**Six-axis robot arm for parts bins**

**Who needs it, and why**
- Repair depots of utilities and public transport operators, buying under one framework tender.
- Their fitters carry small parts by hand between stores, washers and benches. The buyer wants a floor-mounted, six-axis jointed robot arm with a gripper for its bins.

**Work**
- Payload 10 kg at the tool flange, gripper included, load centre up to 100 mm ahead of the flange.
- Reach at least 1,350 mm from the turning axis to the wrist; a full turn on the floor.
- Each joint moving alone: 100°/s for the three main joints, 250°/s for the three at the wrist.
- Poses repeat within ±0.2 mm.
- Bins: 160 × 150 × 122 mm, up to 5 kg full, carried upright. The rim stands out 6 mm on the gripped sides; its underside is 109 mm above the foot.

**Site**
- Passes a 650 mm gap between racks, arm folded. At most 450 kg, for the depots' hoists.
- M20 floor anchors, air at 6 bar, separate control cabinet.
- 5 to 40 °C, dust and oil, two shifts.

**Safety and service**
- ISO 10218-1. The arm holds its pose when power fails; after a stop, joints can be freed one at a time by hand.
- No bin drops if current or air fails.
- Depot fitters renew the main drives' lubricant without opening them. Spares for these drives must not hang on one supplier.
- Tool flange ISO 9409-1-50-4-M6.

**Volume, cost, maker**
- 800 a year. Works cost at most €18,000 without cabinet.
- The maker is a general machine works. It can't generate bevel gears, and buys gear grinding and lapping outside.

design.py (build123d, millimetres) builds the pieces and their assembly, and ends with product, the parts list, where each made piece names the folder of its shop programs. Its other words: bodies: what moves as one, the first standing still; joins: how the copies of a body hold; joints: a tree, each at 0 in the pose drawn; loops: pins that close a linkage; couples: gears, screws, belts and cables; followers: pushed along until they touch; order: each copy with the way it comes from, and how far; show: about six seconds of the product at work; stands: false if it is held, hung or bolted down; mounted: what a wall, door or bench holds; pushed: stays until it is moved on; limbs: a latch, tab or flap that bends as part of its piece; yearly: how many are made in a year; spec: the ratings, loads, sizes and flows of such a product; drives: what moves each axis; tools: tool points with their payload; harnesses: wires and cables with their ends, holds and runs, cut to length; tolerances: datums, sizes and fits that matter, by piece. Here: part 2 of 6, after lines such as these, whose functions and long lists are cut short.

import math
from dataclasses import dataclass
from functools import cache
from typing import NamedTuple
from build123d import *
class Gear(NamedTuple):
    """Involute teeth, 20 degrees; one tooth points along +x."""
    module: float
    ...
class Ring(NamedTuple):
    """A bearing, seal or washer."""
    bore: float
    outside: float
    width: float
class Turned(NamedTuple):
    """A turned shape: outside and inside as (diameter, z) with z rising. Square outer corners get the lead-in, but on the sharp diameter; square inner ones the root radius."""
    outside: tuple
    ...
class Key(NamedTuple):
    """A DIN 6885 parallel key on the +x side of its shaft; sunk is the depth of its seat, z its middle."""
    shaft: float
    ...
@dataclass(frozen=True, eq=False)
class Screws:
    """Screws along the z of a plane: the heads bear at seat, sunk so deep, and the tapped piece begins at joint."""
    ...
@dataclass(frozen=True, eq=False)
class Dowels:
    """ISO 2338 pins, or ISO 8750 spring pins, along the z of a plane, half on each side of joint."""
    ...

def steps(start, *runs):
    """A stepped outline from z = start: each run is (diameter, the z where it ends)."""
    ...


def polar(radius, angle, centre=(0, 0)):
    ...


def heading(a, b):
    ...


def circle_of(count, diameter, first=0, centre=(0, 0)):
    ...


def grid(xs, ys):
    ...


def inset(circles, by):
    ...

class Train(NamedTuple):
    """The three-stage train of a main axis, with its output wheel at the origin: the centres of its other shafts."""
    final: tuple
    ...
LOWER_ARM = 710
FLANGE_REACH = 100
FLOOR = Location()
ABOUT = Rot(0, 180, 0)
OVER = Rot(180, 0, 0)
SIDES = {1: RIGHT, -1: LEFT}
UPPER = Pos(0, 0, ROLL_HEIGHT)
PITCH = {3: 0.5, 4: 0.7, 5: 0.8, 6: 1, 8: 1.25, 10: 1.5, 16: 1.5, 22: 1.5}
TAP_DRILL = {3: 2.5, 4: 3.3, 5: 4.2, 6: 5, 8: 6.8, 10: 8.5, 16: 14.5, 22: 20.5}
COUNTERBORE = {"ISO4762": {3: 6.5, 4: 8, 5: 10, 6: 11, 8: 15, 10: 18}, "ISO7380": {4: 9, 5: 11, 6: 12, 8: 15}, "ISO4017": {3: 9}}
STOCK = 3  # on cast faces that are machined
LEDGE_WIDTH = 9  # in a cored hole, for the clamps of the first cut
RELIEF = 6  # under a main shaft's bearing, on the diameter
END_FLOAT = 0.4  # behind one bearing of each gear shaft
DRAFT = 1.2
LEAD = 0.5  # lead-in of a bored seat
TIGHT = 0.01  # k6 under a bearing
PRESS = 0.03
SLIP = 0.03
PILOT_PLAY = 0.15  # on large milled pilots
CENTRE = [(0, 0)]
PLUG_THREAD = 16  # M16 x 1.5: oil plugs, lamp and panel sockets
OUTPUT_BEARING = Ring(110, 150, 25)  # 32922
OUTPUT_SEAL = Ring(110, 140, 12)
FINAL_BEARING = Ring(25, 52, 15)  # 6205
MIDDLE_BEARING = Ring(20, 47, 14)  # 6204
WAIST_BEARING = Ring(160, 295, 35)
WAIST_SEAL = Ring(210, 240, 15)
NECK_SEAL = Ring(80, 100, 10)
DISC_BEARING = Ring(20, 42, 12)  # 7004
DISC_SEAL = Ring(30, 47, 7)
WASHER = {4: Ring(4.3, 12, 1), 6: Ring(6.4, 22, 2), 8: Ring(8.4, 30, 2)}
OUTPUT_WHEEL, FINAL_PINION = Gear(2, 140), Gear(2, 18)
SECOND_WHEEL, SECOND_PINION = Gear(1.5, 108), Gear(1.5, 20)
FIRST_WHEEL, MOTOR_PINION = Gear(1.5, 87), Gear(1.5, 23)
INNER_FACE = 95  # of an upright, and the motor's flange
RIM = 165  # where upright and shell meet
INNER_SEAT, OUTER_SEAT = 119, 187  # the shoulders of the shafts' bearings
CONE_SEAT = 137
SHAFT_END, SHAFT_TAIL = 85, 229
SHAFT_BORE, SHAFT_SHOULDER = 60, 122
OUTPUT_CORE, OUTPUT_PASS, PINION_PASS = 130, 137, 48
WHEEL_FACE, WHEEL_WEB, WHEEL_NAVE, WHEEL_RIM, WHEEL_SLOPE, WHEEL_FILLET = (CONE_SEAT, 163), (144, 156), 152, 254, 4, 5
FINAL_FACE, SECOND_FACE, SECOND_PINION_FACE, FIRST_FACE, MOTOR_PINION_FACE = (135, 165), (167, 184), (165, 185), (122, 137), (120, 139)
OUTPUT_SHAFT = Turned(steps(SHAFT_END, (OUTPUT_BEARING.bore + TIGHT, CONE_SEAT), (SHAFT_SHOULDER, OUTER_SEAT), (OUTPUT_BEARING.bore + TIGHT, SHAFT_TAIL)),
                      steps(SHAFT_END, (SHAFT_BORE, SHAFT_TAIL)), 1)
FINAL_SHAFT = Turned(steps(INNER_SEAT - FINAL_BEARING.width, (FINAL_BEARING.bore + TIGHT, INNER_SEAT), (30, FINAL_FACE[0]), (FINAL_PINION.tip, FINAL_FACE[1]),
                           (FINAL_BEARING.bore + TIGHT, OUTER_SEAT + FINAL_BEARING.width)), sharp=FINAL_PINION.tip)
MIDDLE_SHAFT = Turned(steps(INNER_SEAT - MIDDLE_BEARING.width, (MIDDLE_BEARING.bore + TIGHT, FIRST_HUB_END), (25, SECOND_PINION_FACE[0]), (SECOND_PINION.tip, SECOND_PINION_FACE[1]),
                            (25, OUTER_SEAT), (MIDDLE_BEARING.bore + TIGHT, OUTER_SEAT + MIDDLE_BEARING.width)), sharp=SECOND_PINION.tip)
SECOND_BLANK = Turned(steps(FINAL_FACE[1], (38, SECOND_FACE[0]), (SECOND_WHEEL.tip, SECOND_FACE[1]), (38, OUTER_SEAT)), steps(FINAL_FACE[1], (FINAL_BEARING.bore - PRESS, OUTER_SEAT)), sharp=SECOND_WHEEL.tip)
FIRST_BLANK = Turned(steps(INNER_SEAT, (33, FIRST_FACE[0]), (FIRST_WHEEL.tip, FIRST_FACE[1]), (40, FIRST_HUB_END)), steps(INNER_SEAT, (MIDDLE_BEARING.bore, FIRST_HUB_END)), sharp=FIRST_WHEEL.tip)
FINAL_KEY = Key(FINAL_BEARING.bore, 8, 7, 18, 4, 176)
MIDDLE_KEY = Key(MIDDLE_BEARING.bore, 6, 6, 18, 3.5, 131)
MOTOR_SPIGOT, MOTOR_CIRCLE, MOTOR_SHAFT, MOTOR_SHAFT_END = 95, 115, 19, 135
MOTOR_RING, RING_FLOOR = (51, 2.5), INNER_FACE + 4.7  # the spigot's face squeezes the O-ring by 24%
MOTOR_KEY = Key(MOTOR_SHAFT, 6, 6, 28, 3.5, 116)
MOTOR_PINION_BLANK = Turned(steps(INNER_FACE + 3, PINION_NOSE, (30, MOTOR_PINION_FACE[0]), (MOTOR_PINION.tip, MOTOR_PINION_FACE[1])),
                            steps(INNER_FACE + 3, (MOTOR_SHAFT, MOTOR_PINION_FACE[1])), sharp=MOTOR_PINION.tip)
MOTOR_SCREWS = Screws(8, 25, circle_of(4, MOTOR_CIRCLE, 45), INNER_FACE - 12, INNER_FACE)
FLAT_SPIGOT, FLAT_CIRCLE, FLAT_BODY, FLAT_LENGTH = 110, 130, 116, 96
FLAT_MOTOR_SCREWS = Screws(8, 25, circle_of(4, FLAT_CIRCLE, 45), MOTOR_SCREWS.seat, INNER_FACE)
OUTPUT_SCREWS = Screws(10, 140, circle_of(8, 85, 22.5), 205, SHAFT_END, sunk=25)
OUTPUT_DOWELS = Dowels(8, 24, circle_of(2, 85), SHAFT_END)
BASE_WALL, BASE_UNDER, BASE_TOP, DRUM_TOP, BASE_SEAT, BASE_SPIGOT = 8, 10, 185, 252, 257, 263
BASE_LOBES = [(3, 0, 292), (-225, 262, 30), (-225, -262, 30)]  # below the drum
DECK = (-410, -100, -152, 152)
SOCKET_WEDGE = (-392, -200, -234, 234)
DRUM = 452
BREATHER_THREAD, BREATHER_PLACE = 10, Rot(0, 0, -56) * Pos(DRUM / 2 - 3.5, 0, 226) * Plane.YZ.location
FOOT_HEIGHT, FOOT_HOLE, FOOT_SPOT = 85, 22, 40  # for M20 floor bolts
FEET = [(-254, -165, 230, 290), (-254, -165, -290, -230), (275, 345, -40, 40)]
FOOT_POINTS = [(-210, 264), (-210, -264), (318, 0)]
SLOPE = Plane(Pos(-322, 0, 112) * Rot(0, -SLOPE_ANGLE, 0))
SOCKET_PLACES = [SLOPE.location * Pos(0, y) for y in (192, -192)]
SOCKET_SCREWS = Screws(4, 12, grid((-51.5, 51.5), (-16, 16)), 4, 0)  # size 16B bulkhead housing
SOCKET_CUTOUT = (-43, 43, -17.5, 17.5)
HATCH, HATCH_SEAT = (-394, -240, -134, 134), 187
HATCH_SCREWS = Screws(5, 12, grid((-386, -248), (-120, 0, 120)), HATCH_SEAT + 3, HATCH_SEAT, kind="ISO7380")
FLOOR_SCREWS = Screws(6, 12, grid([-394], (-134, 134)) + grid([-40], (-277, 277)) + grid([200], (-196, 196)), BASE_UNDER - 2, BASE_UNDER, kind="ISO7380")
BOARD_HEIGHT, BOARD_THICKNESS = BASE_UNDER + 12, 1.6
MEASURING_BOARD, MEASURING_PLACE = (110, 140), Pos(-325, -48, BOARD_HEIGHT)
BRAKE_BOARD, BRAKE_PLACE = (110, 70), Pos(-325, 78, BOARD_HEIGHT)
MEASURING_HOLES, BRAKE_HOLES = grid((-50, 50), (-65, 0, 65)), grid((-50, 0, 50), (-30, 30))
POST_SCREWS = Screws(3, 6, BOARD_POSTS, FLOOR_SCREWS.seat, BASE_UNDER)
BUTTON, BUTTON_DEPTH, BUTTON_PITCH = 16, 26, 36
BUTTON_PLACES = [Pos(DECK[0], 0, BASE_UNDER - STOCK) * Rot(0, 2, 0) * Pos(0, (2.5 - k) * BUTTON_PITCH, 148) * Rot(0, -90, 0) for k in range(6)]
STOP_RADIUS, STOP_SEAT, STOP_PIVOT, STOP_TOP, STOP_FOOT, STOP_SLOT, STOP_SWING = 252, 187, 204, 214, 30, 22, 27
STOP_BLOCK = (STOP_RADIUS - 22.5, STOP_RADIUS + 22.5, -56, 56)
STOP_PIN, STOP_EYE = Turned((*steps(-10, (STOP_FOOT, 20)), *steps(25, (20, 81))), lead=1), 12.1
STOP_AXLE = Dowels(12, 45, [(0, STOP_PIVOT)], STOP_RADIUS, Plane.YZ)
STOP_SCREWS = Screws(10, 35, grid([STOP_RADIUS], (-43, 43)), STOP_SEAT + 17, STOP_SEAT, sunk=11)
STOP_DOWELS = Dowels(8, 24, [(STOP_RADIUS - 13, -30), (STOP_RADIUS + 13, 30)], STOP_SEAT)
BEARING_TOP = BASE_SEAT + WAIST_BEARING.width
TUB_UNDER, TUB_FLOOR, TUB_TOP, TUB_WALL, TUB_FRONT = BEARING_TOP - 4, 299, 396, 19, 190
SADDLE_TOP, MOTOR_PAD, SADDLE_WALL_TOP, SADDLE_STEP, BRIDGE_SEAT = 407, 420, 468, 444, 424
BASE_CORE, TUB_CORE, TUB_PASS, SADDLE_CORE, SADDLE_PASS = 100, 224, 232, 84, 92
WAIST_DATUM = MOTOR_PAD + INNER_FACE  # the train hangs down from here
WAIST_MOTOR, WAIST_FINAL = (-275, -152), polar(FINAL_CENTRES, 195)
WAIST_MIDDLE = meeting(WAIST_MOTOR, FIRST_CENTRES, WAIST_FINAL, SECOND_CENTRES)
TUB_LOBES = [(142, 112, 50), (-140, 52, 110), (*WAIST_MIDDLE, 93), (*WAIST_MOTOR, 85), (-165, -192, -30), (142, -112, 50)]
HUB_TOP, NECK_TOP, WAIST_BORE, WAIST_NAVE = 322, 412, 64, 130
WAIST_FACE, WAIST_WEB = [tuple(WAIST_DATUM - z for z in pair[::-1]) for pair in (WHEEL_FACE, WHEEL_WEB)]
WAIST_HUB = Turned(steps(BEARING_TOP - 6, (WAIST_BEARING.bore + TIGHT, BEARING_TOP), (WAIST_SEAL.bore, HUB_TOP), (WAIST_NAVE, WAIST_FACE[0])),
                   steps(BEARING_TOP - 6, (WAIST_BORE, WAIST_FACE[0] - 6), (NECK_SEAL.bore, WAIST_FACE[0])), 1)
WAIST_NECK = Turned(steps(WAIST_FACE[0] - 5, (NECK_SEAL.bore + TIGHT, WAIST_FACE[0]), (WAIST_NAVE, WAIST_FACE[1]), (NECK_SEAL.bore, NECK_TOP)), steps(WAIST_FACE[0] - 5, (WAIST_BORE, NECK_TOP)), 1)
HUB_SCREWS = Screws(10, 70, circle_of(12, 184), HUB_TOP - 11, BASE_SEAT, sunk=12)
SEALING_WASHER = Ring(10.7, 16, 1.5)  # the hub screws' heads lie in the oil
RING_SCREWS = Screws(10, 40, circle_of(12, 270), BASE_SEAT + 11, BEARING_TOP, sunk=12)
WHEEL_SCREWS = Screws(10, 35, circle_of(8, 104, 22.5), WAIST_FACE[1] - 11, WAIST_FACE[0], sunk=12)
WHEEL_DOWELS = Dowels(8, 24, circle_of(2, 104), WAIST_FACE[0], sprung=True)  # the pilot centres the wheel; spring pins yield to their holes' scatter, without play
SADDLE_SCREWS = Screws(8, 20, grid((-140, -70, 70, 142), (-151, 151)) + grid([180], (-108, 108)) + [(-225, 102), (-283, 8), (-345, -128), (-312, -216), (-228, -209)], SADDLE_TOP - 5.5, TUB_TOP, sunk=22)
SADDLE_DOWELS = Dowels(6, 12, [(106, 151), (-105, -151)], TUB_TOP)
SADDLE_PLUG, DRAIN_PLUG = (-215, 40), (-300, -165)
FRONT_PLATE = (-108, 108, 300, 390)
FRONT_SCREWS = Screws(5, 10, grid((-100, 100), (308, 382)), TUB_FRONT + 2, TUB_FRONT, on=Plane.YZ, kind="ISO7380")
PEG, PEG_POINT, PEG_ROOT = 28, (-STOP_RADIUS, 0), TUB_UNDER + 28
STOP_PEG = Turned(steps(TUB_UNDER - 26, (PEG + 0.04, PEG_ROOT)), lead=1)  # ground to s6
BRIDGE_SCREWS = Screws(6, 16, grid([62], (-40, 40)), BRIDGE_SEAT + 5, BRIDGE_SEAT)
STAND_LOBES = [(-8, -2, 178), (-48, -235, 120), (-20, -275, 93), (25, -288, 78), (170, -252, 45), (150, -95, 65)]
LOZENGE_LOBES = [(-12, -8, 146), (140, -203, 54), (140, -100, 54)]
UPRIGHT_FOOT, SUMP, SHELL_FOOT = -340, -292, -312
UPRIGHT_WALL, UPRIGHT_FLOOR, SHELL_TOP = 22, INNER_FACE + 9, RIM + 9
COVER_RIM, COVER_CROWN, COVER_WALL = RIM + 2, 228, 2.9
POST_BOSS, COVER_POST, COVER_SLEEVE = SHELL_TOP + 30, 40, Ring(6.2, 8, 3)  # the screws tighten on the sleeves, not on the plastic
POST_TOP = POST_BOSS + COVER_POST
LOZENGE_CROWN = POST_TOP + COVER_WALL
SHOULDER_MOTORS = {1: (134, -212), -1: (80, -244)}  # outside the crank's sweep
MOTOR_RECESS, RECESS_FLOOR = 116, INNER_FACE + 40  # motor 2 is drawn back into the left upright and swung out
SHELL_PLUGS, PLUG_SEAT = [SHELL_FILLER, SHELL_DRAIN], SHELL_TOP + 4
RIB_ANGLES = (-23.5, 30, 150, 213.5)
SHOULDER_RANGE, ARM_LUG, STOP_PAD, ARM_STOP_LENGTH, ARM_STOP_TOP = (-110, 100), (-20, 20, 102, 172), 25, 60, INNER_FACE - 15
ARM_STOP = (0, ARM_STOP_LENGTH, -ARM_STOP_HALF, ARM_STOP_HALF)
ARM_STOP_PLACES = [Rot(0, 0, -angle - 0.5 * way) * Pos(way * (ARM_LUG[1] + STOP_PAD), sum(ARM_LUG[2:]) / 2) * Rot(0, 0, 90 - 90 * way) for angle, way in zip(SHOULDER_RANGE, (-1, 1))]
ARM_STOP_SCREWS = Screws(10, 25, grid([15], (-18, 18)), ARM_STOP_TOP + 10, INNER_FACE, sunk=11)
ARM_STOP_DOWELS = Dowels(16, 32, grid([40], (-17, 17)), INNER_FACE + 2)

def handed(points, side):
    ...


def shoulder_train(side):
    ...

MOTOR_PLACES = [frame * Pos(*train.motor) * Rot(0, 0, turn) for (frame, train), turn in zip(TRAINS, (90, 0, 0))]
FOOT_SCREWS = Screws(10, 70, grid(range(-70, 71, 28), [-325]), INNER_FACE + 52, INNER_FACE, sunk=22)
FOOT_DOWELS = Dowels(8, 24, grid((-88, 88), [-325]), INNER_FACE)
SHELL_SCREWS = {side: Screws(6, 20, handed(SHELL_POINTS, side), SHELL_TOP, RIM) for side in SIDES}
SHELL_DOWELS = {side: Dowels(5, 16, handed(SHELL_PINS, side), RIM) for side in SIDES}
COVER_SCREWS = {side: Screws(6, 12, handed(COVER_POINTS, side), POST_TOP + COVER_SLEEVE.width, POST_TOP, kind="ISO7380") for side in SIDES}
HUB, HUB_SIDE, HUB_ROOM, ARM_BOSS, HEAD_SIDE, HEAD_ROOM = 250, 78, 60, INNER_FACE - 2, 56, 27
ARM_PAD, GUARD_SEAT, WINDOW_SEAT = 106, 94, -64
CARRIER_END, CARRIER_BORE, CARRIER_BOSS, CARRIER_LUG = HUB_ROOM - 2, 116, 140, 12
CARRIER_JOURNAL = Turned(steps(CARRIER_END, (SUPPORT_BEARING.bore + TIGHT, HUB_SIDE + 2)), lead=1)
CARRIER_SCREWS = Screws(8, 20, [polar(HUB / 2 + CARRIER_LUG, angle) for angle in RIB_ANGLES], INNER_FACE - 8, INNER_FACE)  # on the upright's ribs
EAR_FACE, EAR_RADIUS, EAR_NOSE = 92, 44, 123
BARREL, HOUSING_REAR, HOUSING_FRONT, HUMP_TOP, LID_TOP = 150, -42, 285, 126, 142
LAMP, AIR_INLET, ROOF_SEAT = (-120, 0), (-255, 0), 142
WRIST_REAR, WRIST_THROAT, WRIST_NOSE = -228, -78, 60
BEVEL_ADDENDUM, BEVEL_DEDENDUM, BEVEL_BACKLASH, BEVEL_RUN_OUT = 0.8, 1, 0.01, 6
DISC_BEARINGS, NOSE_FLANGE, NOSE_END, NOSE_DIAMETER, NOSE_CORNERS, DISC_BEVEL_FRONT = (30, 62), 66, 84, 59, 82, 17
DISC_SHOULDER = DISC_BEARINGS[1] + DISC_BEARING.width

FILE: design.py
# Tool flange: ISO 9409-1-50-4-M6
FLANGE, FLANGE_CIRCLE, FLANGE_RECESS = 63, 50, 31.5
DISC_KEY = Key(14, 4, 4, 10, 2.5, 23.5)
TOOL_DISC = Turned(steps(DISC_BEVEL_FRONT + 0.3, (DISC_KEY.shaft + PRESS, DISC_BEARINGS[0] + 0.3), (DISC_BEARING.bore + TIGHT, DISC_SHOULDER), (DISC_SEAL.bore, NOSE_END + 2), (FLANGE, FLANGE_REACH)),
                   steps(DISC_BEVEL_FRONT + 0.3, (0, FLANGE_REACH - 6), (FLANGE_RECESS, FLANGE_REACH)))
DISC_SCREW = Screws(6, 12, CENTRE, DISC_BEVEL_FRONT - WASHER[6].width, DISC_BEVEL_FRONT + 0.3, kind="ISO7380")
TOOL_SCREWS = Screws(6, 20, circle_of(4, FLANGE_CIRCLE, 45), FLANGE_REACH + 12, FLANGE_REACH)
TOOL_DOWEL = Dowels(6, 14, circle_of(1, FLANGE_CIRCLE), FLANGE_REACH)

# ---------------------------------------------------------------- Synchronising scales
# Each is glued on at calibration, with its middle tick at the next link's index: the diameter that it lies on, degrees, width, ticks

ROLL_SCALE, TILT_SCALE, DISC_SCALE, SCALE_THICKNESS = (BARREL, 50, 16, 11), (2 * WRIST_NOSE, 44, 10, 11), (NOSE_DIAMETER, 120, 9, 11), 0.8
ROLL_VERNIER = (BARREL, 0.9 * ROLL_SCALE[1], 20, ROLL_SCALE[3])
WAIST_SCALE, SHOULDER_SCALE, ELBOW_SCALE = (WAIST_BEARING.outside, 20, 14, 17), (353.8, 20, 12, 17), (2 * EAR_RADIUS, 50, 14, 21)
TILT_SCALE_TURN, WAIST_SCALE_ANGLE, ELBOW_SCALE_ANGLE = Rot(0, 0, 15), -90, -100
INDEX_DOT = 2  # the index of axes 5 and 6; axis 4 has a vernier, and axes 1 to 3 a pin
WAIST_INDEX = Dowels(3, 28, [polar(WAIST_BEARING.outside / 2 + 4, WAIST_SCALE_ANGLE)], DRUM_TOP + 2)
SHOULDER_INDEX = Dowels(3, 28, [polar(STAND_LOBES[0][2] + 2, 90, STAND_LOBES[0])], INNER_FACE - 16)
ELBOW_INDEX = Dowels(3, 28, [polar(EAR_RADIUS + 4, ELBOW_SCALE_ANGLE, (0, LOWER_ARM))], HEAD_SIDE + 4)

# ---------------------------------------------------------------- Cable holds

WAIST_BUNDLE, ARM_BUNDLE, TUBE_BUNDLE = 16, 12, 8.5
# A shelf carries the base clamp, the earth bar and the backup battery under the hatch, where a driver reaches them with the waist turned aside
SHELF_TOP, SHELF = 120, [(-290, -114), (-256, -114), (-256, -62), (-211, -62), (-211, -34), (-262, -34), (-262, 34), (-211, 34), (-211, 62), (-262, 62), (-262, 128), (-290, 128)]
SHELF_SCREWS = Screws(6, 20, grid([-225], (-48, 48)), SHELF_TOP - 6, SHELF_TOP)
EARTH_BAR, EARTH_WAYS, EARTH_PITCH = (-281, -271, 36, 124), 8, 7.5
EARTH_BAR_SCREWS = Screws(5, 16, grid([-276], (42, 118)), SHELF_TOP + 10, SHELF_TOP)
BATTERY, BATTERY_HEIGHT = (-294, -257, -101, -47), 54  # six A cells, upright
BATTERY_SCREWS = Screws(4, 8, grid([sum(BATTERY[:2]) / 2], (BATTERY[2] - 6, BATTERY[3] + 6)), SHELF_TOP + 2.5, SHELF_TOP)
BATTERY_SOCKET = (BATTERY[0] - 6, sum(BATTERY[2:]) / 2, SHELF_TOP + 40)
BASE_CLAMP = Pos(-276, 0, SHELF_TOP) * Rot(0, 0, 90)
STAND_CLAMP = Pos(4, -214, INNER_FACE) * ABOUT
ARM_CLAMP = Pos(18, 410, HUB_ROOM) * ABOUT
TAIL_CLAMP = Pos(0, -74, -93) * Rot(90, 0, 0)
# The upper arm's wiring room has a cast floor over the link rod's slot. The sleeved harness turns up into a dome in that floor, and enters through a grommet in its top
SLOT_ROOF, ROOM_FLOOR, GLAND_DOME, GLAND_WALL, GLAND_HOLE = -73, -66, (-22, 22, -158, -110), (-54, -48), 25
TAIL_GLAND = Pos(0, 0, -136) * Rot(-90, 0, 0)
WRIST_CLAMP = Pos(0, ROOM_FLOOR, -194) * Rot(-90, 0, 0)
WRIST_PLUGS = [Rot(0, 0, angle) * Pos(82.5, 0, -198) for angle in (176, 193, 210)]  # power, resolver 5, resolver 6, along the wall
# bundle, its height over the foot, the screws
BASE_HOLD = (WAIST_BUNDLE, 20, Screws(6, 50, grid((-22, 22), [0]), 40, 0))
STAND_HOLD = (ARM_BUNDLE, 47, Screws(5, 70, grid((-16, 16), [0]), 61, 0))
ARM_HOLD = (ARM_BUNDLE, 16, Screws(5, 20, grid((-16, 16), [0]), -8, 0, sunk=8))
TAIL_HOLD = (ARM_BUNDLE, 16, Screws(5, 35, grid((-16, 16), [0]), 29, 0))
WRIST_HOLD = (TUBE_BUNDLE, -ROOM_FLOOR, Screws(5, 20, grid((-16, 16), [0]), SLOT_ROOF + 1 - ROOM_FLOOR, 0, sunk=6))
TUBE_BUSH = (286, 300.5)
EARTH_SCREW = Screws(4, 12, [(335, -22)], 87.8, 88.3, on=Plane.YZ)  # on a toothed ring terminal inside the lower arm, opposite its window

# ---------------------------------------------------------------- Fittings on the arms

ARM_BOX, ARM_BOX_SEAT = (-22, 72, 242, 366), HUB_SIDE
ARM_BOX_SCREWS = Screws(4, 16, grid((-14, 64), (250, 358)), ARM_BOX_SEAT + 8, ARM_BOX_SEAT, sunk=40)
SWITCH_BOX, SWITCH_DEPTH = (290, 365, -36, 36), 25
SWITCH_SCREWS = Screws(4, 12, grid((297, 358), (-29, 29)), ARM_PAD + 5, ARM_PAD, sunk=20, on=Plane.YZ)
ELBOW_PLATE, ELBOW_BOX = (-150, -12, -50, 88), (-146, -62, 22, 84)
DRESS_FACE = 100  # clear of the bulge and of the rolling wrist
ELBOW_PLATE_SCREWS = Screws(8, 25, grid([-24], (-38, -14)), DRESS_FACE + 5, EAR_FACE)
ELBOW_BOX_SCREWS = Screws(4, 12, grid((-138, -70), (30, 76)), DRESS_FACE + 12, DRESS_FACE + 5, sunk=40)
RAIL_SEAT, RAIL_FACE, RAIL_PAD, RAIL_BRACKET = 80, DRESS_FACE + 6, (194, 258), (196, 330, -22, 22)
RAIL_BRACKET_SCREWS = Screws(8, 25, grid((208, 246), [0]), DRESS_FACE - 9, RAIL_SEAT, sunk=10)
RAIL_SCREWS = Screws(6, 16, grid((290, 320), (-14, 14)), RAIL_FACE, DRESS_FACE, kind="ISO7380")
RAIL_LOBES = [(286, 16, 6), (286, -16, 6), (325, -54, 8), (686, -54, 8), (686, 62, 8), (325, 62, 8)]
RAIL_WINDOWS = [(425, 525, -38, 18), (597, 668, -20, 46)]  # behind the fittings
VALVE_BLOCK, FOREARM_BOX, DUCT = (405, 545, -58, 36), (575, 690, -38, 64), (345, 545, 42, 68)
VALVE_BLOCK_SCREWS = Screws(4, 12, grid((412, 538), (-50, 28)), RAIL_FACE + 7, RAIL_FACE, sunk=50)
FOREARM_BOX_SCREWS = Screws(4, 12, grid((583, 682), (-30, 56)), RAIL_FACE + 7, RAIL_FACE, sunk=50)
REGULATOR, AIR_LINE = (338, 384, -48, 16), (-20, RAIL_FACE + 14)
REGULATOR_SCREWS = Screws(4, 12, grid((345, 377), [9]), RAIL_FACE + 7, RAIL_FACE, sunk=50)
DUCT_SCREWS = Screws(4, 8, grid((360, 530), [55]), RAIL_FACE + 2, RAIL_FACE, kind="ISO7380")
GLAND = 12  # its length; each is x, y, height over the box's foot, the way it points in degrees, and width
ARM_BOX_GLANDS = [(10, ARM_BOX[3], 15, 90, 27), (48, ARM_BOX[2], 9, 270, 15)]
SWITCH_BOX_GLANDS, SWITCH_POINTS = [(SWITCH_BOX[0], -16, 10, 180, 15)], grid([330], (-17, 17))
ELBOW_BOX_GLANDS = [(-104, ELBOW_BOX[2], 15, 270, 27), (ELBOW_BOX[0], 54, 10, 180, 17), (ELBOW_BOX[1], 54, 10, 0, 17)]
FOREARM_BOX_GLANDS = [(FOREARM_BOX[0], 54, 16, 180, 15), (600, FOREARM_BOX[2], 20, 270, 24), (640, FOREARM_BOX[3], 9, 90, 15)]
COIL, COIL_TURNS, COIL_PITCH, COIL_SAG, COIL_DIP, HOSE = 58, 21, 40, 1700, 7, 7  # it hangs in an arc that starts so many degrees downward
INLET_PLACE = UPPER * Pos(AIR_INLET[0], 0, ROOF_SEAT)

# ---------------------------------------------------------------- Gripper, from the flange's face

BEAM, RAM_HEIGHT, GUIDE_GAUGE = 12, -48, 24
CYLINDER_STROKE, JAW_STROKE = 25, 22  # the jaw meets the bin 3 before the piston meets its end
CYLINDER_BODY, PISTON = 69.5 + CYLINDER_STROKE, (-60, -50)
RAM_THREAD, RAM_PITCH, RAM_THREAD_LENGTH = 10, 1.25, 22  # the piston rod's end, ISO 6432
RAM_TAP_DRILL, RAM_ENGAGED, RAM_TAPPED, RAM_DRILLED = 8.8, 15, 20, 23
RAM_NUT_FLATS, RAM_NUT_HEIGHT = 16, 5  # locks the rod against the slide
BEAM_LOBES = [(-232, 27, 8), (-232, -27, 8), (100, -50, -15), (138, -42, 8), (272, -42, 8), (272, 42, 8), (138, 42, 8), (100, 50, -15)]
HEAD_PLATE, HEAD_HEIGHT, PALM = (148, 275, -48, 48), 20, (-108, -88)
HEAD_WINDOW, TAIL_WINDOW = (170, 253, -29, 29), (-220, -120, -20, 20)
PILLAR_POINTS = grid((160, 263), (-36, 36))
PILLAR = Turned(steps(PALM[1], (12, -BEAM)))
HEAD_SCREWS = Screws(6, 35, PILLAR_POINTS, HEAD_HEIGHT - 7, -BEAM, sunk=8)
PALM_SCREWS = Screws(6, 25, PILLAR_POINTS, PALM[0] + 7, PALM[1], sunk=8)
BRACKETS, BRACKET_THICKNESS = (-100, 130), 15
BRACKET_SCREWS = Screws(6, 25, grid([BRACKET_THICKNESS / 2], (-24, 24)), 0, -BEAM)
GUIDE_POINTS = grid((-GUIDE_GAUGE, GUIDE_GAUGE), [RAM_HEIGHT])
GUIDE, CYLINDER_NOSE = 10, 22  # M22 x 1.5, ISO 6432
SLIDE, FINGER, FINGER_TIP, FINGER_PAD = (68, 113), 8, -205, 8
RAM_END = SLIDE[0] + RAM_ENGAGED - BRACKETS[0]
BIN = (SLIDE[1] + FINGER + FINGER_PAD, HEAD_PLATE[1] - FINGER_PAD, -80, 80)
BIN_HEIGHTS = (-282, -190, -160)  # foot, front, rim
BIN_LIP, PAD_TOP = 6, FINGER_TIP + 32  # the pads reach under the bin's rim and carry it there, not by friction
JAW_SCREWS = Screws(5, 16, grid([0], (RAM_HEIGHT - 12, RAM_HEIGHT + 12)), SLIDE[1] + FINGER, SLIDE[1], on=Plane.YZ, kind="ISO7380")
FINGER_SCREWS = Screws(5, 16, grid((-9, 9), [sum(PALM) / 2]), HEAD_PLATE[1] + FINGER, HEAD_PLATE[1], on=Plane.YZ, kind="ISO7380")
GRIP_VALVE = (18, 62, -72, 8)
GRIP_VALVE_SCREWS = Screws(4, 30, grid((32, 54), [-BEAM / 2]), 57, 35, on=Plane.XZ)
CYLINDER_PORTS = (BRACKETS[0] - CYLINDER_BODY + 9, BRACKETS[0] - 9)
# A pilot-operated check valve in the closing port keeps the grip if the supply fails or a hose pulls out; pressure in the opening port lifts it
PORT_THREAD, PORT_PITCH, PORT_SEAT, PORT_DEPTH = 9.728, 0.907, 20, 6  # G1/8
PORT_ENDS, PILOT_HEIGHT, PILOT_REACH = (50, 40), 31, 18
CHECK_VALVE_PLACE = Pos(0, 0, CYLINDER_PORTS[0] - BRACKETS[0]) * Plane.XZ.location
GUIDE_DEPTH, GUIDE_BUSH = 9, Ring(10.05, 12, 15)
CENTRING_RING = Turned(steps(-5, (FLANGE_RECESS - SLIP, 5.5)), steps(-5, (20, 5.5)))


# ---------------------------------------------------------------- Sketches

def lobes(circles):
    """The outline drawn tight round circles (x, y, radius), anticlockwise; a negative radius is a hollow."""
    pairs = list(zip(circles, [*circles[1:], circles[0]]))
    normals = [heading(a, b) - math.degrees(math.acos((a[2] - b[2]) / math.dist(a[:2], b[:2]))) for a, b in pairs]
    with BuildSketch() as sketch:
        with BuildLine():
            for (a, b), come, go in zip(pairs, normals[-1:] + normals, normals):
                sweep = (go - come) % 360 - 360 * (a[2] < 0)
                ThreePointArc(polar(a[2], come, a), polar(a[2], come + sweep / 2, a), polar(a[2], go, a))
                Line(polar(a[2], go, a), polar(b[2], go, b))
        make_face()
    return sketch.face()


def rounded(box, radius, shrink=0):
    """The rectangle (x0, x1, y0, y1) with round corners, made smaller all round by shrink."""
    x0, x1, y0, y1 = box
    with BuildSketch() as sketch:
        with Locations(((x0 + x1) / 2, (y0 + y1) / 2)):
            Rectangle(x1 - x0 - 2 * shrink, y1 - y0 - 2 * shrink)
        if radius:
            fillet(sketch.vertices(), radius)
    return sketch.face()


def disc(diameter, centre=(0, 0)):
    with BuildSketch() as sketch:
        with Locations(tuple(centre)):
            Circle(diameter / 2)
    return sketch.face()


def hexagon(flats):
    with BuildSketch() as sketch:
        RegularPolygon(flats / 2, 6, major_radius=False)
    return sketch.face()


def polygon(points):
    return Face(Wire.make_polygon(points))


def rounded_polygon(corners):
    """Corners are (x, y), or (x, y, radius)."""
    face = polygon([corner[:2] for corner in corners])
    for x, y, *radius in corners:
        if any(radius):
            face = face.fillet_2d(*radius, face.vertices().sort_by_distance((x, y))[:1])
    return face


def stand_outline(side, by, foot):
    """The outline of an upright, made smaller by so much and cut off level at foot."""
    with BuildSketch() as sketch:
        add(lobes(inset(handed(STAND_LOBES, side), by)))
        split(bisect_by=Plane.XZ.offset(-foot), keep=Keep.BOTTOM)
        fillet(sketch.vertices().group_by(Axis.Y)[0], 15)
    return sketch.face()


def half_tooth(gear, radius, backlash):
    """Half the angle, in degrees, that a tooth takes at this radius."""
    pressure = math.radians(20)
    roll = math.acos(min(gear.radius * math.cos(pressure) / radius, 1))
    thick = gear.module * (math.pi / 2 + 2 * gear.shift * math.tan(pressure)) - backlash
    return math.degrees(thick / 2 / gear.radius + math.tan(pressure) - pressure - math.tan(roll) + roll)


def tooth_gaps(gear):
    """The ring of gaps round a spur gear."""
    root, over = gear.tip / 2 - 2.25 * gear.module, gear.tip / 2 + 0.05 * gear.module
    foot = max(root, gear.radius * math.cos(math.radians(20)))
    arcs = [(0, 0.08, 0.25), (0.25, 0.6, 1)] if gear.teeth < 30 else [(0, 0.45, 1)]
    edges = []
    for k in range(gear.teeth):
        spot = lambda radius, hand, tooth=k: polar(radius, 360 * tooth / gear.teeth + hand * half_tooth(gear, radius, gear.backlash))
        for hand in (-1, 1):
            edges += [Edge.make_three_point_arc(*(spot(foot + share * (over - foot), hand) for share in arc)) for arc in arcs]
            if foot > root:
                edges.append(Edge.make_line(spot(root, hand), spot(foot, hand)))
        edges += [Edge.make_line(spot(over, -1), spot(over, 1)), Edge.make_line(spot(root, 1), spot(root, -1, k + 1))]
    return Face(Wire.make_circle(over + 1), [Wire(edges)])


def on_cone(gear, mate, height, inward=0):
    """(diameter, distance from the apex along the axis) of a point of a bevel gear: so many modules over the pitch cone, so far in from the heel."""
    cone, length = math.atan2(gear.teeth, mate.teeth), math.hypot(gear.radius, mate.radius)
    rise, shrink = (height + gear.shift) * gear.module, 1 - inward / length
    return 2 * shrink * (gear.radius + rise * math.cos(cone)), shrink * (mate.radius - rise * math.sin(cone))


def bevel_flank(gear, mate):
    """One flank of a bevel gear's gap at the heel, from root to tip, with the apex at the origin and the gap toward +x."""
    cone = math.atan2(gear.teeth, mate.teeth)
    spur = Gear(gear.module, gear.teeth / math.cos(cone), gear.shift)
    points = []
    for height in (k / 4 - BEVEL_DEDENDUM for k in range(10)):
        radius = spur.radius + (height + gear.shift) * gear.module
        out, across = polar(radius, 180 / spur.teeth - half_tooth(spur, radius, BEVEL_BACKLASH))
        points.append(Vector(gear.radius + (out - spur.radius) * math.cos(cone), across, mate.radius - (out - spur.radius) * math.sin(cone)))
    return points


# ---------------------------------------------------------------- Features, added to the piece that is being built

def block(outline, start, end, draft=0, edge=0):
    """The outline drawn from z = start to end, narrowing by the draft, with its far edge rounded."""
    face = outline if end > start else outline.mirror(Plane.XZ)
    with BuildPart() as drawn:
        extrude(face if face.normal_at().Z > 0 else -face, abs(end - start), taper=draft)
        if edge:
            fillet(drawn.faces().sort_by(Axis.Z)[-1].edges(), edge)
    return Pos(0, 0, start) * (FLOOR if end > start else OVER) * drawn.part


def pad(outline, start, end, draft=0, edge=0, on=FLOOR):
    add(on * block(outline, start, end, draft, edge))


def pocket(outline, start, end, draft=0, edge=0, on=FLOOR):
    add(on * block(outline, start, end, draft, edge), mode=Mode.SUBTRACT)


def both_ways(outline, parting, low, high, edge=0):
    """A pad that is drafted both ways from the parting."""
    pad(outline, parting, low, DRAFT, edge)
    pad(outline, parting, high, DRAFT, edge)


def face_off(z, way, on=FLOOR):
    """Machines away all that lies beyond z, that way."""
    pocket(rounded((-1500, 1500, -1500, 1500), 0), z, z + way * 500, on=on)


def spun(section):
    return Solid.revolve(Plane.XZ * rounded_polygon(section), 360, Axis.Z)


def hollow_corner(before, corner, after):
    return (Vector(corner) - Vector(before)).cross(Vector(after) - Vector(corner)).Z < -1e-9


def turn(shape, on=FLOOR):
    section = shape.section()
    add(on * spun([(*corner, shape.root * hollow_corner(before, corner, after)) for before, corner, after in zip(section[-1:] + section, section, section[1:] + section[:1])]))


def bore(outline, points=CENTRE, on=FLOOR):
    """Round holes whose outline is (diameter, z) from end to end."""
    hole = spun([(0, outline[0][1]), *((d / 2, z) for d, z in outline), (0, outline[-1][1])])
    add([on * Pos(*point) * hole for point in points], mode=Mode.SUBTRACT)


def drill(diameter, start, end, points=CENTRE, on=FLOOR):
    bore(steps(start, (diameter, end)), points, on)


def seat(diameter, mouth, floor, points=CENTRE, relief=0, on=FLOOR):
    """An H7 seat with its lead-in; the relief under it clears a bearing's inner ring."""
    way = math.copysign(1, floor - mouth)
    outline = [(diameter + 2 * LEAD, mouth), (diameter, mouth + way * LEAD), (diameter, floor)]
    bore(outline + [(relief, floor), (relief, floor + way)] * bool(relief), points, on)


def cored_hole(diameter, low, ledge, high):
    bore(steps(low, (diameter, ledge), (diameter - 2 * LEDGE_WIDTH, ledge + 7), (diameter, high)))


def tapped(d, mouth, end, points=CENTRE, on=FLOOR):
    bore(steps(mouth, (d, end), (TAP_DRILL[d], end + math.copysign(2 * PITCH[d], end - mouth))), points, on)


def blanked_hole(screws, frame=FLOOR):
    """A spot-faced thread for grease or for the user's equipment, which its screw shuts."""
    drill(COUNTERBORE[screws.kind][screws.d], screws.seat, screws.seat + 5, screws.points, frame * screws.frame)
    tapped(screws.d, screws.seat, screws.thread_end, screws.points, frame * screws.frame)


def index_dot(diameter, z, on=FLOOR):
    """The mark on a round face that the previous link's scale is read against."""
    drill(INDEX_DOT, diameter / 2 - INDEX_DOT, diameter / 2 + 1, [(0, z)], on * Plane.YZ.location)


def cut_teeth(gear, face):
    extrude(Pos(0, 0, face[0]) * tooth_gaps(gear), face[1] - face[0], dir=(0, 0, 1), mode=Mode.SUBTRACT)


def cut_bevel_teeth(gear, mate, width, apex=FLOOR):
    length, sections = math.hypot(gear.radius, mate.radius), []
    for share in (1 + BEVEL_RUN_OUT / length, 1 - (width + 2.5) / length):
        left, right = [[Vector(p.X, hand * p.Y, p.Z) * share for p in bevel_flank(gear, mate)] for hand in (1, -1)]
        sections.append(Wire([Edge.make_spline(left), Edge.make_line(left[-1], right[-1]), Edge.make_spline(right[::-1]), Edge.make_line(right[0], left[0])]))
    gap = Solid.make_loft(sections, ruled=True)
    add([apex * Rot(0, 0, (k + 0.5) * 360 / gear.teeth) * gap for k in range(gear.teeth)], mode=Mode.SUBTRACT)


def key_outline(key):
    with BuildSketch() as sketch:
        with Locations((0, key.z)):
            SlotOverall(key.length, key.width, rotation=90)
    return sketch.face()


def cut_keyseat(key):
    pocket(key_outline(key), key.floor, key.roof, on=Plane.YZ)


def cut_keyway(key):
    pocket(rounded((0, key.roof, -key.width / 2, key.width / 2), 0), key.z - 50, key.z + 50)


def shaft_seats(train, mouth, way, play=0):
    for bearing, centre in ((FINAL_BEARING, train.final), (MIDDLE_BEARING, train.middle)):
        seat(bearing.outside, mouth, mouth + way * (bearing.width + play), [centre], bearing.outside - RELIEF)


def motor_seat(frame, spigot=MOTOR_SPIGOT, screws=MOTOR_SCREWS):
    seat(spigot, INNER_FACE, INNER_FACE + 3.5, on=frame)
    drill(PINION_PASS, INNER_FACE, INNER_SEAT + STOCK, on=frame)
    drill(MOTOR_RING[0] + 2 * MOTOR_RING[1], INNER_FACE, RING_FLOOR, on=frame)
    screws.tap(frame)


def wheel_side(edge, level):
    inner, outer = WHEEL_NAVE / 2, WHEEL_RIM / 2
    return [(inner, edge), (inner + WHEEL_SLOPE, level, WHEEL_FILLET), (outer - WHEEL_SLOPE, level, WHEEL_FILLET), (outer, edge)]


def wheel_disc(face, web, nave):
    """The nave, the forged web and the rim of a main wheel."""
    side = lambda edge, level: [(nave / 2 - 2, edge), *wheel_side(edge, level), (OUTPUT_WHEEL.tip / 2, edge)]
    add(spun(side(face[0], web[0]) + side(face[1], web[1])[::-1]))


# ---------------------------------------------------------------- Base and waist

def base_form(wall):
    """The base's outside, or with a wall the room in it."""
    under = BASE_UNDER - STOCK
    with BuildPart() as form:
        pad(rounded(SOCKET_WEDGE, 24 - wall, wall), under, BASE_TOP - 20, 2)
        face_off(-2 - wall, 1, SLOPE)
        pad(lobes(inset(BASE_LOBES, wall)), under, BASE_TOP - wall, 2, 16 - wall)
        pad(rounded(DECK, 24 - wall, wall), under, BASE_TOP - wall, 2, 6)
        for notch in ((-300, -60, 240, 350), (-300, -60, -350, -240)):
            pocket(rounded(notch, 20 + wall, -4 - wall), BASE_TOP + 10, FOOT_HEIGHT - wall, 2)
        pad(disc(DRUM - 2 * wall), BASE_TOP - 10, DRUM_TOP - 1.5 * wall, 4, 8)
    return form.part


@cache
def base_casting():
    with BuildPart() as room:
        add(base_form(BASE_WALL))
        for angle in (50, 115, -115, -50):  # ribs
            pocket(rounded((112, 340, -6, 6), 4), DRUM_TOP, 125, DRAFT, on=Rot(0, 0, angle))
        for point in FLOOR_SCREWS.points:
            pocket(disc(30, point), BASE_TOP, 0, DRAFT)
        for point in SHELF_SCREWS.points:
            pocket(disc(34, point), DRUM_TOP, SHELF_TOP - STOCK, DRAFT)
        pocket(rounded((STOP_RADIUS - 28, 310, -62, 62), 8), BASE_TOP, STOP_SEAT - 29, DRAFT)
        for foot in FEET:
            pocket(rounded(foot, 12, -3), BASE_TOP, 0, DRAFT / 2)
    with BuildPart() as base:
        add(base_form(0))
        pad(rounded(FEET[2], 14), BASE_UNDER - STOCK, FOOT_HEIGHT, 2, 5)
        pad(rounded(HATCH, 10), BASE_TOP - 2, HATCH_SEAT + STOCK, 2)
        pad(rounded((STOP_RADIUS - 38, STOP_BLOCK[1] + 1, -59, 59), 6), BASE_TOP - 7, STOP_SEAT + STOCK, 2)
        pad(disc(WAIST_SEAL.bore), DRUM_TOP - 2, BASE_SPIGOT + STOCK, 2)
        for place in SOCKET_PLACES:
            pad(rounded((-66, 66, -31, 31), 10), -3, STOCK, 35, on=place)
        add(room.part, mode=Mode.SUBTRACT)
        for point in FOOT_POINTS:
            pad(disc(50, point), BASE_UNDER - STOCK, -STOCK, 2)
        pocket(disc(BASE_CORE), BASE_SEAT + 20, BASE_TOP, 2)
        pocket(rounded(HATCH, 10, 15), BASE_TOP + 10, BASE_TOP - 20, 2)
    return base.part


def make_base():
    with BuildPart() as base:
        add(base_casting())
        face_off(0, -1)
        pocket(disc(1200) - [disc(48, point) for point in FOOT_POINTS], BASE_UNDER, -10)
        pocket(disc(230) - disc(WAIST_BEARING.bore - PILOT_PLAY), BASE_SEAT, BASE_SEAT + 20)
        face_off(BASE_SPIGOT, 1)
        pocket(rounded(HATCH, 10, -2), HATCH_SEAT, HATCH_SEAT + 10)
        pocket(rounded((STOP_BLOCK[0] - 0.5, STOP_RADIUS + 30, -70, 70), 0), STOP_SEAT, STOP_SEAT + 10)
        drill(40, SHELF_TOP, SHELF_TOP - 10, SHELF_SCREWS.points)
        bore(steps(0, (FOOT_HOLE, FOOT_HEIGHT - 2), (FOOT_SPOT, FOOT_HEIGHT + 15)), FOOT_POINTS)
        for place in SOCKET_PLACES:
            pocket(rounded((-68, 68, -33, 33), 0), 0, 10, on=place)
            pocket(rounded(SOCKET_CUTOUT, 6.5), 0, -14, on=place)
            SOCKET_SCREWS.tap(place, -14)
        HUB_SCREWS.tap(through=DRUM_TOP - 20)
        HATCH_SCREWS.tap(through=BASE_TOP - 12)
        STOP_SCREWS.tap()
        STOP_DOWELS.ream()
        FLOOR_SCREWS.tap()
        SHELF_SCREWS.tap()
        WAIST_INDEX.ream(reach=16)
        drill(BREATHER_THREAD, 1, -BASE_WALL - 3, on=BREATHER_PLACE)
        for place in BUTTON_PLACES:
            drill(BUTTON + 0.2, 1, -BASE_WALL - 1, on=place)
    return base.part


def make_floor_plate():
    with BuildPart() as plate:
        for outline in (lobes(inset(BASE_LOBES, 2)), rounded(DECK, 22, 2), rounded(SOCKET_WEDGE, 22, 2)):
            pad(outline, FLOOR_SCREWS.seat, BASE_UNDER)
        for foot in FEET:
            pocket(rounded(foot, 8, -6), 0, BASE_UNDER)
        FLOOR_SCREWS.clear()
        POST_SCREWS.clear()
    return plate.part

def make_cable_shelf():
    with BuildPart() as shelf:
        pad(rounded_polygon([(*corner, 4) for corner in SHELF]), SHELF_SCREWS.seat, SHELF_TOP)
        SHELF_SCREWS.clear()
        EARTH_BAR_SCREWS.tap(through=SHELF_SCREWS.seat)
        BATTERY_SCREWS.tap(through=SHELF_SCREWS.seat)
        BASE_HOLD[2].tap(BASE_CLAMP, -10)
    return shelf.part


def flat_cover(box, radius, screws):
    with BuildPart() as cover:
        pad(rounded(box, radius), screws.joint, screws.seat)
        screws.clear(screws.frame.inverse())
    return cover.part


def make_hatch():
    return flat_cover(HATCH, 10, HATCH_SCREWS)


def make_front_plate():
    return flat_cover(FRONT_PLATE, 4, FRONT_SCREWS)


def bare_board(size, holes):
    with BuildPart() as board:
        with BuildSketch():
            Rectangle(*size)
            with Locations(holes):
                Circle(1.6, mode=Mode.SUBTRACT)
        extrude(amount=BOARD_THICKNESS)
    return board.part


def make_measuring_board():
    return bare_board(MEASURING_BOARD, MEASURING_HOLES)


def make_brake_board():
    return bare_board(BRAKE_BOARD, BRAKE_HOLES)


def make_stop_block():
    with BuildPart() as stop:
        pad(rounded(STOP_BLOCK, 5), STOP_SEAT, STOP_TOP)
        pocket(rounded((STOP_RADIUS - STOP_FOOT / 2 - 0.2, STOP_RADIUS + STOP_FOOT / 2 + 0.2, -STOP_SLOT, STOP_SLOT), 5.5), STOP_SEAT, STOP_TOP)
        STOP_AXLE.ream()
        STOP_DOWELS.ream()
        STOP_SCREWS.clear()
    return stop.part


def make_stop_pin():
    with BuildPart() as pin:
        turn(STOP_PIN)
        drill(STOP_EYE, -STOP_FOOT, STOP_FOOT, on=Plane.YZ)
    return pin.part


def turned_piece(shape):
    with BuildPart() as piece:
        turn(shape)
    return piece.part


def make_stop_peg():
    return turned_piece(STOP_PEG)


@cache
def waist_housing_casting():
    top, boss = TUB_TOP + STOCK, WAIST_DATUM - OUTER_SEAT
    with BuildPart() as room:
        pad(lobes(inset(TUB_LOBES, TUB_WALL)), top, TUB_FLOOR, DRAFT, 6)
        pad(disc(OUTPUT_WHEEL.tip + 10), top, HUB_TOP - 2, DRAFT)
        pocket(disc(300), TUB_UNDER, HUB_TOP, DRAFT)
        for centre in (WAIST_FINAL, WAIST_MIDDLE):
            pocket(disc(74, centre), TUB_UNDER, boss, DRAFT, 3)
        pocket(disc(64, PEG_POINT), TUB_UNDER, PEG_ROOT + 8, DRAFT, 3)
    with BuildPart() as tub:
        pad(lobes(TUB_LOBES), top, TUB_UNDER - STOCK, DRAFT, 6)
        pad(rounded((TUB_FRONT - 20, TUB_FRONT + 4, -114, 114), 6), top, TUB_UNDER + 4, DRAFT)
        add(room.part, mode=Mode.SUBTRACT)
        cored_hole(TUB_CORE, TUB_UNDER - STOCK, BEARING_TOP + 7, HUB_TOP + 1)
    return tub.part


def make_waist_housing():
    with BuildPart() as tub:
        add(waist_housing_casting())
        face_off(TUB_TOP, 1)
        face_off(TUB_UNDER, -1)
        face_off(TUB_FRONT, 1, Plane.YZ)
        drill(TUB_PASS, TUB_UNDER, HUB_TOP)
        seat(WAIST_BEARING.outside, TUB_UNDER, BEARING_TOP)
        drill(PLUG_THREAD, TUB_UNDER, TUB_FLOOR, [DRAIN_PLUG])
        seat(WAIST_SEAL.outside, HUB_TOP, HUB_TOP - WAIST_SEAL.width - 2)
        shaft_seats(Train(WAIST_FINAL, WAIST_MIDDLE, WAIST_MOTOR), WAIST_DATUM - OUTER_SEAT, -1)
        seat(PEG, TUB_UNDER, PEG_ROOT, [PEG_POINT])
        for screws in (RING_SCREWS, SADDLE_SCREWS, FRONT_SCREWS):
            screws.tap()
        SADDLE_DOWELS.ream()
    return tub.part


@cache
def saddle_casting():
    under = TUB_TOP - STOCK
    with BuildPart() as saddle:
        pad(lobes(TUB_LOBES), under, SADDLE_TOP, DRAFT, 2)
        pad(rounded((-112, 188, -INNER_FACE - 4, INNER_FACE + 4), 14), under, SADDLE_WALL_TOP, DRAFT, 6)
        pocket(rounded((-180, 176, -71, 71), 20), SADDLE_WALL_TOP + 1, SADDLE_TOP, DRAFT, 5)
        pocket(rounded((-180, -18, -130, 130), 20), SADDLE_WALL_TOP + 1, SADDLE_STEP, DRAFT, 5)  # under the rear motor
        for diameter, centre in ((122, (0, 0)), (72, WAIST_FINAL), (68, WAIST_MIDDLE)):
            pad(disc(diameter, centre), under, MOTOR_PAD - 1, DRAFT, 3)
        pad(rounded((-54, 54, -54, 54), 12), under, MOTOR_PAD + STOCK, DRAFT, on=Pos(*WAIST_MOTOR))
        for point in BRIDGE_SCREWS.points:
            pad(disc(20, point), under, BRIDGE_SEAT + STOCK, DRAFT)
        cored_hole(SADDLE_CORE, under, TUB_TOP + 8, BRIDGE_SEAT)
    return saddle.part


def make_saddle():
    with BuildPart() as saddle:
        add(saddle_casting())
        face_off(TUB_TOP, -1)
        pocket(rounded((-56, 56, -56, 56), 0), MOTOR_PAD, MOTOR_PAD + 10, on=Pos(*WAIST_MOTOR))
        drill(24, BRIDGE_SEAT, BRIDGE_SEAT + 10, BRIDGE_SCREWS.points)
        for frame in SIDES.values():
            pocket(rounded((-195, 195, UPRIGHT_FOOT - 1, 0), 0), INNER_FACE, INNER_FACE + 6, on=frame)
            FOOT_SCREWS.tap(frame, INNER_FACE - 28)
            FOOT_DOWELS.ream(frame)
        drill(SADDLE_PASS, TUB_TOP, BRIDGE_SEAT)
        seat(NECK_SEAL.outside, TUB_TOP, TUB_TOP + NECK_SEAL.width + 1)
        shaft_seats(Train(WAIST_FINAL, WAIST_MIDDLE, WAIST_MOTOR), TUB_TOP, 1, END_FLOAT)
        motor_seat(MOTOR_PLACES[0])
        bore(steps(TUB_TOP, (PLUG_THREAD, SADDLE_TOP - 1), (24, SADDLE_TOP + 1)), [SADDLE_PLUG])
        SADDLE_SCREWS.clear()
        SADDLE_DOWELS.hole_and_slot()
        BRIDGE_SCREWS.tap()
    return saddle.part


def make_waist_hub():
    with BuildPart() as hub:
        turn(WAIST_HUB)
        HUB_SCREWS.clear()
        drill(COUNTERBORE[HUB_SCREWS.kind][HUB_SCREWS.d], HUB_SCREWS.seat - SEALING_WASHER.width, HUB_TOP, HUB_SCREWS.points)
        WHEEL_SCREWS.tap()
        WHEEL_DOWELS.ream()
    return hub.part


def make_waist_wheel():
    with BuildPart() as wheel:
        turn(WAIST_NECK)
        wheel_disc(WAIST_FACE, WAIST_WEB, WAIST_NAVE)
        WHEEL_SCREWS.clear()
        WHEEL_DOWELS.ream(reach=33)
        cut_teeth(OUTPUT_WHEEL, WAIST_FACE)
    return wheel.part


def make_cable_bridge():
    with BuildPart() as bridge:
        pad(lobes([(0, 0, 30), *((*point, 10) for point in BRIDGE_SCREWS.points)]), BRIDGE_SEAT, BRIDGE_SCREWS.seat)
        drill(40, BRIDGE_SEAT, BRIDGE_SCREWS.seat)
        BRIDGE_SCREWS.clear()
    return bridge.part


# ---------------------------------------------------------------- Main gears

def gear_piece(blank, gear, face, keyseat=None, keyway=None):
    with BuildPart() as piece:
        turn(blank)
        if keyseat:
            cut_keyseat(keyseat)
        if keyway:
            cut_keyway(keyway)
        cut_teeth(gear, face)
    return piece.part


@cache
def make_output_wheel():
    with BuildPart() as wheel:
        turn(OUTPUT_SHAFT)
        wheel_disc(WHEEL_FACE, WHEEL_WEB, SHAFT_SHOULDER)
        OUTPUT_SCREWS.clear()
        OUTPUT_DOWELS.ream()
        cut_teeth(OUTPUT_WHEEL, WHEEL_FACE)
    return wheel.part


@cache
def make_final_shaft():
    return gear_piece(FINAL_SHAFT, FINAL_PINION, FINAL_FACE, keyseat=FINAL_KEY)


@cache
def make_middle_shaft():
    return gear_piece(MIDDLE_SHAFT, SECOND_PINION, SECOND_PINION_FACE, keyseat=MIDDLE_KEY)


@cache
def make_second_wheel():
    return gear_piece(SECOND_BLANK, SECOND_WHEEL, SECOND_FACE, keyway=FINAL_KEY)


@cache
def make_first_wheel():
    return gear_piece(FIRST_BLANK, FIRST_WHEEL, FIRST_FACE, keyway=MIDDLE_KEY)


@cache
def make_motor_pinion():
    return gear_piece(MOTOR_PINION_BLANK, MOTOR_PINION, MOTOR_PINION_FACE, keyway=MOTOR_KEY)


# ---------------------------------------------------------------- Uprights, shells and covers

@cache
def upright_casting(side):
    train, top, under = shoulder_train(side), RIM + STOCK, INNER_FACE - STOCK
    recess, = handed([SHOULDER_MOTORS[1]], -1)
    with BuildPart() as room:
        pad(stand_outline(side, UPRIGHT_WALL, SUMP), top, UPRIGHT_FLOOR, DRAFT, 6)
        pocket(disc(182), under, CONE_SEAT - 2, DRAFT, 3)
        for diameter, centre in ((74, train.final), (96, train.middle), ((MOTOR_CIRCLE if side > 0 else FLAT_CIRCLE) + 25, train.motor)):
            pocket(disc(diameter, centre), under, INNER_SEAT, DRAFT)
        if side > 0:
            for place in ARM_STOP_PLACES:
                pocket(rounded(ARM_STOP, 14), under, INNER_SEAT + 7, DRAFT, 3, place)
        else:
            pocket(disc(MOTOR_RECESS + 14, recess), under, RECESS_FLOOR + 8, DRAFT, 8)
        pocket(rounded((-26, 60, -10, 10), 8), 0, INNER_FACE - INNER_SEAT + 4, DRAFT, 3, STAND_CLAMP)
        for angle in (90, *RIB_ANGLES):  # ribs
            pocket(rounded((80, 210, -9, 9), 4), under, INNER_SEAT - 2, DRAFT, 3, Rot(0, 0, angle))
    with BuildPart() as upright:
        pad(stand_outline(side, 0, UPRIGHT_FOOT), top, under, DRAFT, 9)
        add(room.part, mode=Mode.SUBTRACT)
        cored_hole(OUTPUT_CORE, under, INNER_FACE + 8, CONE_SEAT)
        if side < 0:
            pocket(disc(MOTOR_RECESS, recess), under, RECESS_FLOOR, DRAFT, 3)
    return upright.part


def upright(side):
    train = shoulder_train(side)
    with BuildPart() as housing:
        add(upright_casting(side))
        face_off(RIM, 1)
        face_off(INNER_FACE, -1)
        drill(OUTPUT_PASS, INNER_FACE, CONE_SEAT)
        seat(OUTPUT_SEAL.outside, INNER_FACE, INNER_FACE + OUTPUT_SEAL.width + 1)
        seat(OUTPUT_BEARING.outside, CONE_SEAT - 2, CONE_SEAT - OUTPUT_BEARING.width)
        shaft_seats(train, INNER_SEAT, -1)
        SHELL_SCREWS[side].tap()
        SHELL_DOWELS[side].ream()
        FOOT_SCREWS.clear()
        FOOT_DOWELS.hole_and_slot()
        if side > 0:
            for place in ARM_STOP_PLACES:
                ARM_STOP_SCREWS.tap(place)
                ARM_STOP_DOWELS.ream(place)
            STAND_HOLD[2].tap(STAND_CLAMP)
            motor_seat(Pos(*train.motor))
        else:
            motor_seat(Pos(*train.motor), FLAT_SPIGOT, FLAT_MOTOR_SCREWS)
            CARRIER_SCREWS.tap()
    return housing.part


def make_right_upright():
    return upright(1)


def make_left_upright():
    return upright(-1)


def make_arm_stop():
    with BuildPart() as stop:
        pad(rounded(ARM_STOP, 2), ARM_STOP_TOP, INNER_FACE)
        ARM_STOP_SCREWS.clear()
        seat(ARM_STOP_DOWELS.d, INNER_FACE, ARM_STOP_TOP, ARM_STOP_DOWELS.points)
    return stop.part


def shell_dome(side):
    train = shoulder_train(side)
    return [(0, 0, 88), (*train.final, 96), (*train.middle, 38)]


@cache
def shell_casting(side):
    train, under, dome = shoulder_train(side), RIM - STOCK, shell_dome(side)
    with BuildPart() as casting:
        pad(stand_outline(side, 7, SHELL_FOOT), under, SHELL_TOP, DRAFT)
        pad(lobes(dome), under, OUTER_SEAT + 8, DRAFT, 8)
        pad(disc(178), under, SHAFT_TAIL + STOCK, DRAFT, 1.5)
        for centre in (train.final, train.middle):
            pad(disc(70, centre), under, OUTER_SEAT + 23, DRAFT, 5)
        for point in COVER_SCREWS[side].points:
            pad(disc(17, point), under, POST_BOSS, DRAFT)
        for point in handed(SHELL_PLUGS, side):
            pad(disc(31, point), under, PLUG_SEAT + 1.5, DRAFT)
        pocket(lobes(inset(dome, 9)), under, OUTER_SEAT, DRAFT, 2)
        pocket(disc(OUTPUT_CORE), OUTER_SEAT, SHAFT_TAIL + 10, DRAFT)
    return casting.part


def gear_shell(side):
    with BuildPart() as half:
        add(shell_casting(side))
        face_off(RIM, -1)
        face_off(SHAFT_TAIL, 1)
        drill(OUTPUT_PASS, OUTER_SEAT, SHAFT_TAIL)
        seat(OUTPUT_BEARING.outside, OUTER_SEAT, OUTER_SEAT + OUTPUT_BEARING.width + 1)
        seat(OUTPUT_SEAL.outside, SHAFT_TAIL, SHAFT_TAIL - OUTPUT_SEAL.width - 1)
        shaft_seats(shoulder_train(side), OUTER_SEAT, 1, END_FLOAT)
        SHELL_SCREWS[side].clear()
        SHELL_DOWELS[side].hole_and_slot()
        bore(steps(RIM, (PLUG_THREAD, PLUG_SEAT), (24, PLUG_SEAT + 2)), handed(SHELL_PLUGS, side))
        tapped(6, POST_BOSS, POST_BOSS - 10, COVER_SCREWS[side].points)
    return half.part


def make_right_shell():  # under the cover
    return gear_shell(1)


def make_left_shell():  # under the cover
    return gear_shell(-1)


@cache
def make_preload_shim():
    with BuildPart() as shim:
        pad(disc(OUTPUT_BEARING.outside - 0.5) - disc(138), 0, 1)
    return shim.part


def cover_form(side, wall):
    """A side cover's outside, or with a wall its inside."""
    with BuildPart() as form:
        pad(lobes(inset(handed(STAND_LOBES, side), wall)), COVER_RIM, COVER_CROWN - wall, 3, 40 - wall)
        pad(lobes(inset(handed(LOZENGE_LOBES, side), wall)), COVER_CROWN - 20, LOZENGE_CROWN - wall, 25, 24 - wall)
    return form.part


@cache
def side_cover(side):
    with BuildPart() as cover:
        add(cover_form(side, 0))
        add(cover_form(side, COVER_WALL), mode=Mode.SUBTRACT)
        drill(COVER_SLEEVE.outside + 0.5, POST_TOP - 1, LOZENGE_CROWN, COVER_SCREWS[side].points)
    return cover.part


def make_right_cover():
    return side_cover(1)


def make_left_cover():
    return side_cover(-1)


def make_edge_trim(side):
    ring = lambda by: lobes(inset(handed(STAND_LOBES, side), by))
    with BuildPart() as trim:
        pad(ring(-2) - ring(COVER_WALL + 2), RIM, RIM + 14)
        pocket(ring(0.3) - ring(COVER_WALL + 0.3), COVER_RIM, RIM + 14)
    return trim.part


# ---------------------------------------------------------------- Lower arm, crank and rod

@cache
def carrier_casting():
    top, flange = INNER_FACE + STOCK, CARRIER_SCREWS.seat - 2
    with BuildPart() as carrier:
        pad(lobes([(*point, CARRIER_LUG) for point in CARRIER_SCREWS.points]), top, flange, DRAFT)
        pad(disc(180), top, flange - 2, DRAFT)
        pad(disc(CARRIER_BOSS), top, CARRIER_END - STOCK, DRAFT)
        pocket(disc(CARRIER_BORE - 2 * STOCK), CARRIER_END - STOCK, top, 2)
    return carrier.part


def make_bearing_carrier():
    """It goes on with the arm and so lies in line. Only then is it clamped, through wide holes in lugs that stand out beyond the arm's hub."""
    with BuildPart() as carrier:
        add(carrier_casting())
        face_off(INNER_FACE, 1)
        face_off(HUB_SIDE, -1)
        turn(CARRIER_JOURNAL)
        pocket(disc(2 * HUB) - disc(HUB), CARRIER_SCREWS.seat, HUB_SIDE)
        drill(CARRIER_BORE, CARRIER_END, INNER_FACE)
        CARRIER_SCREWS.clear(wider=1)
    return carrier.part
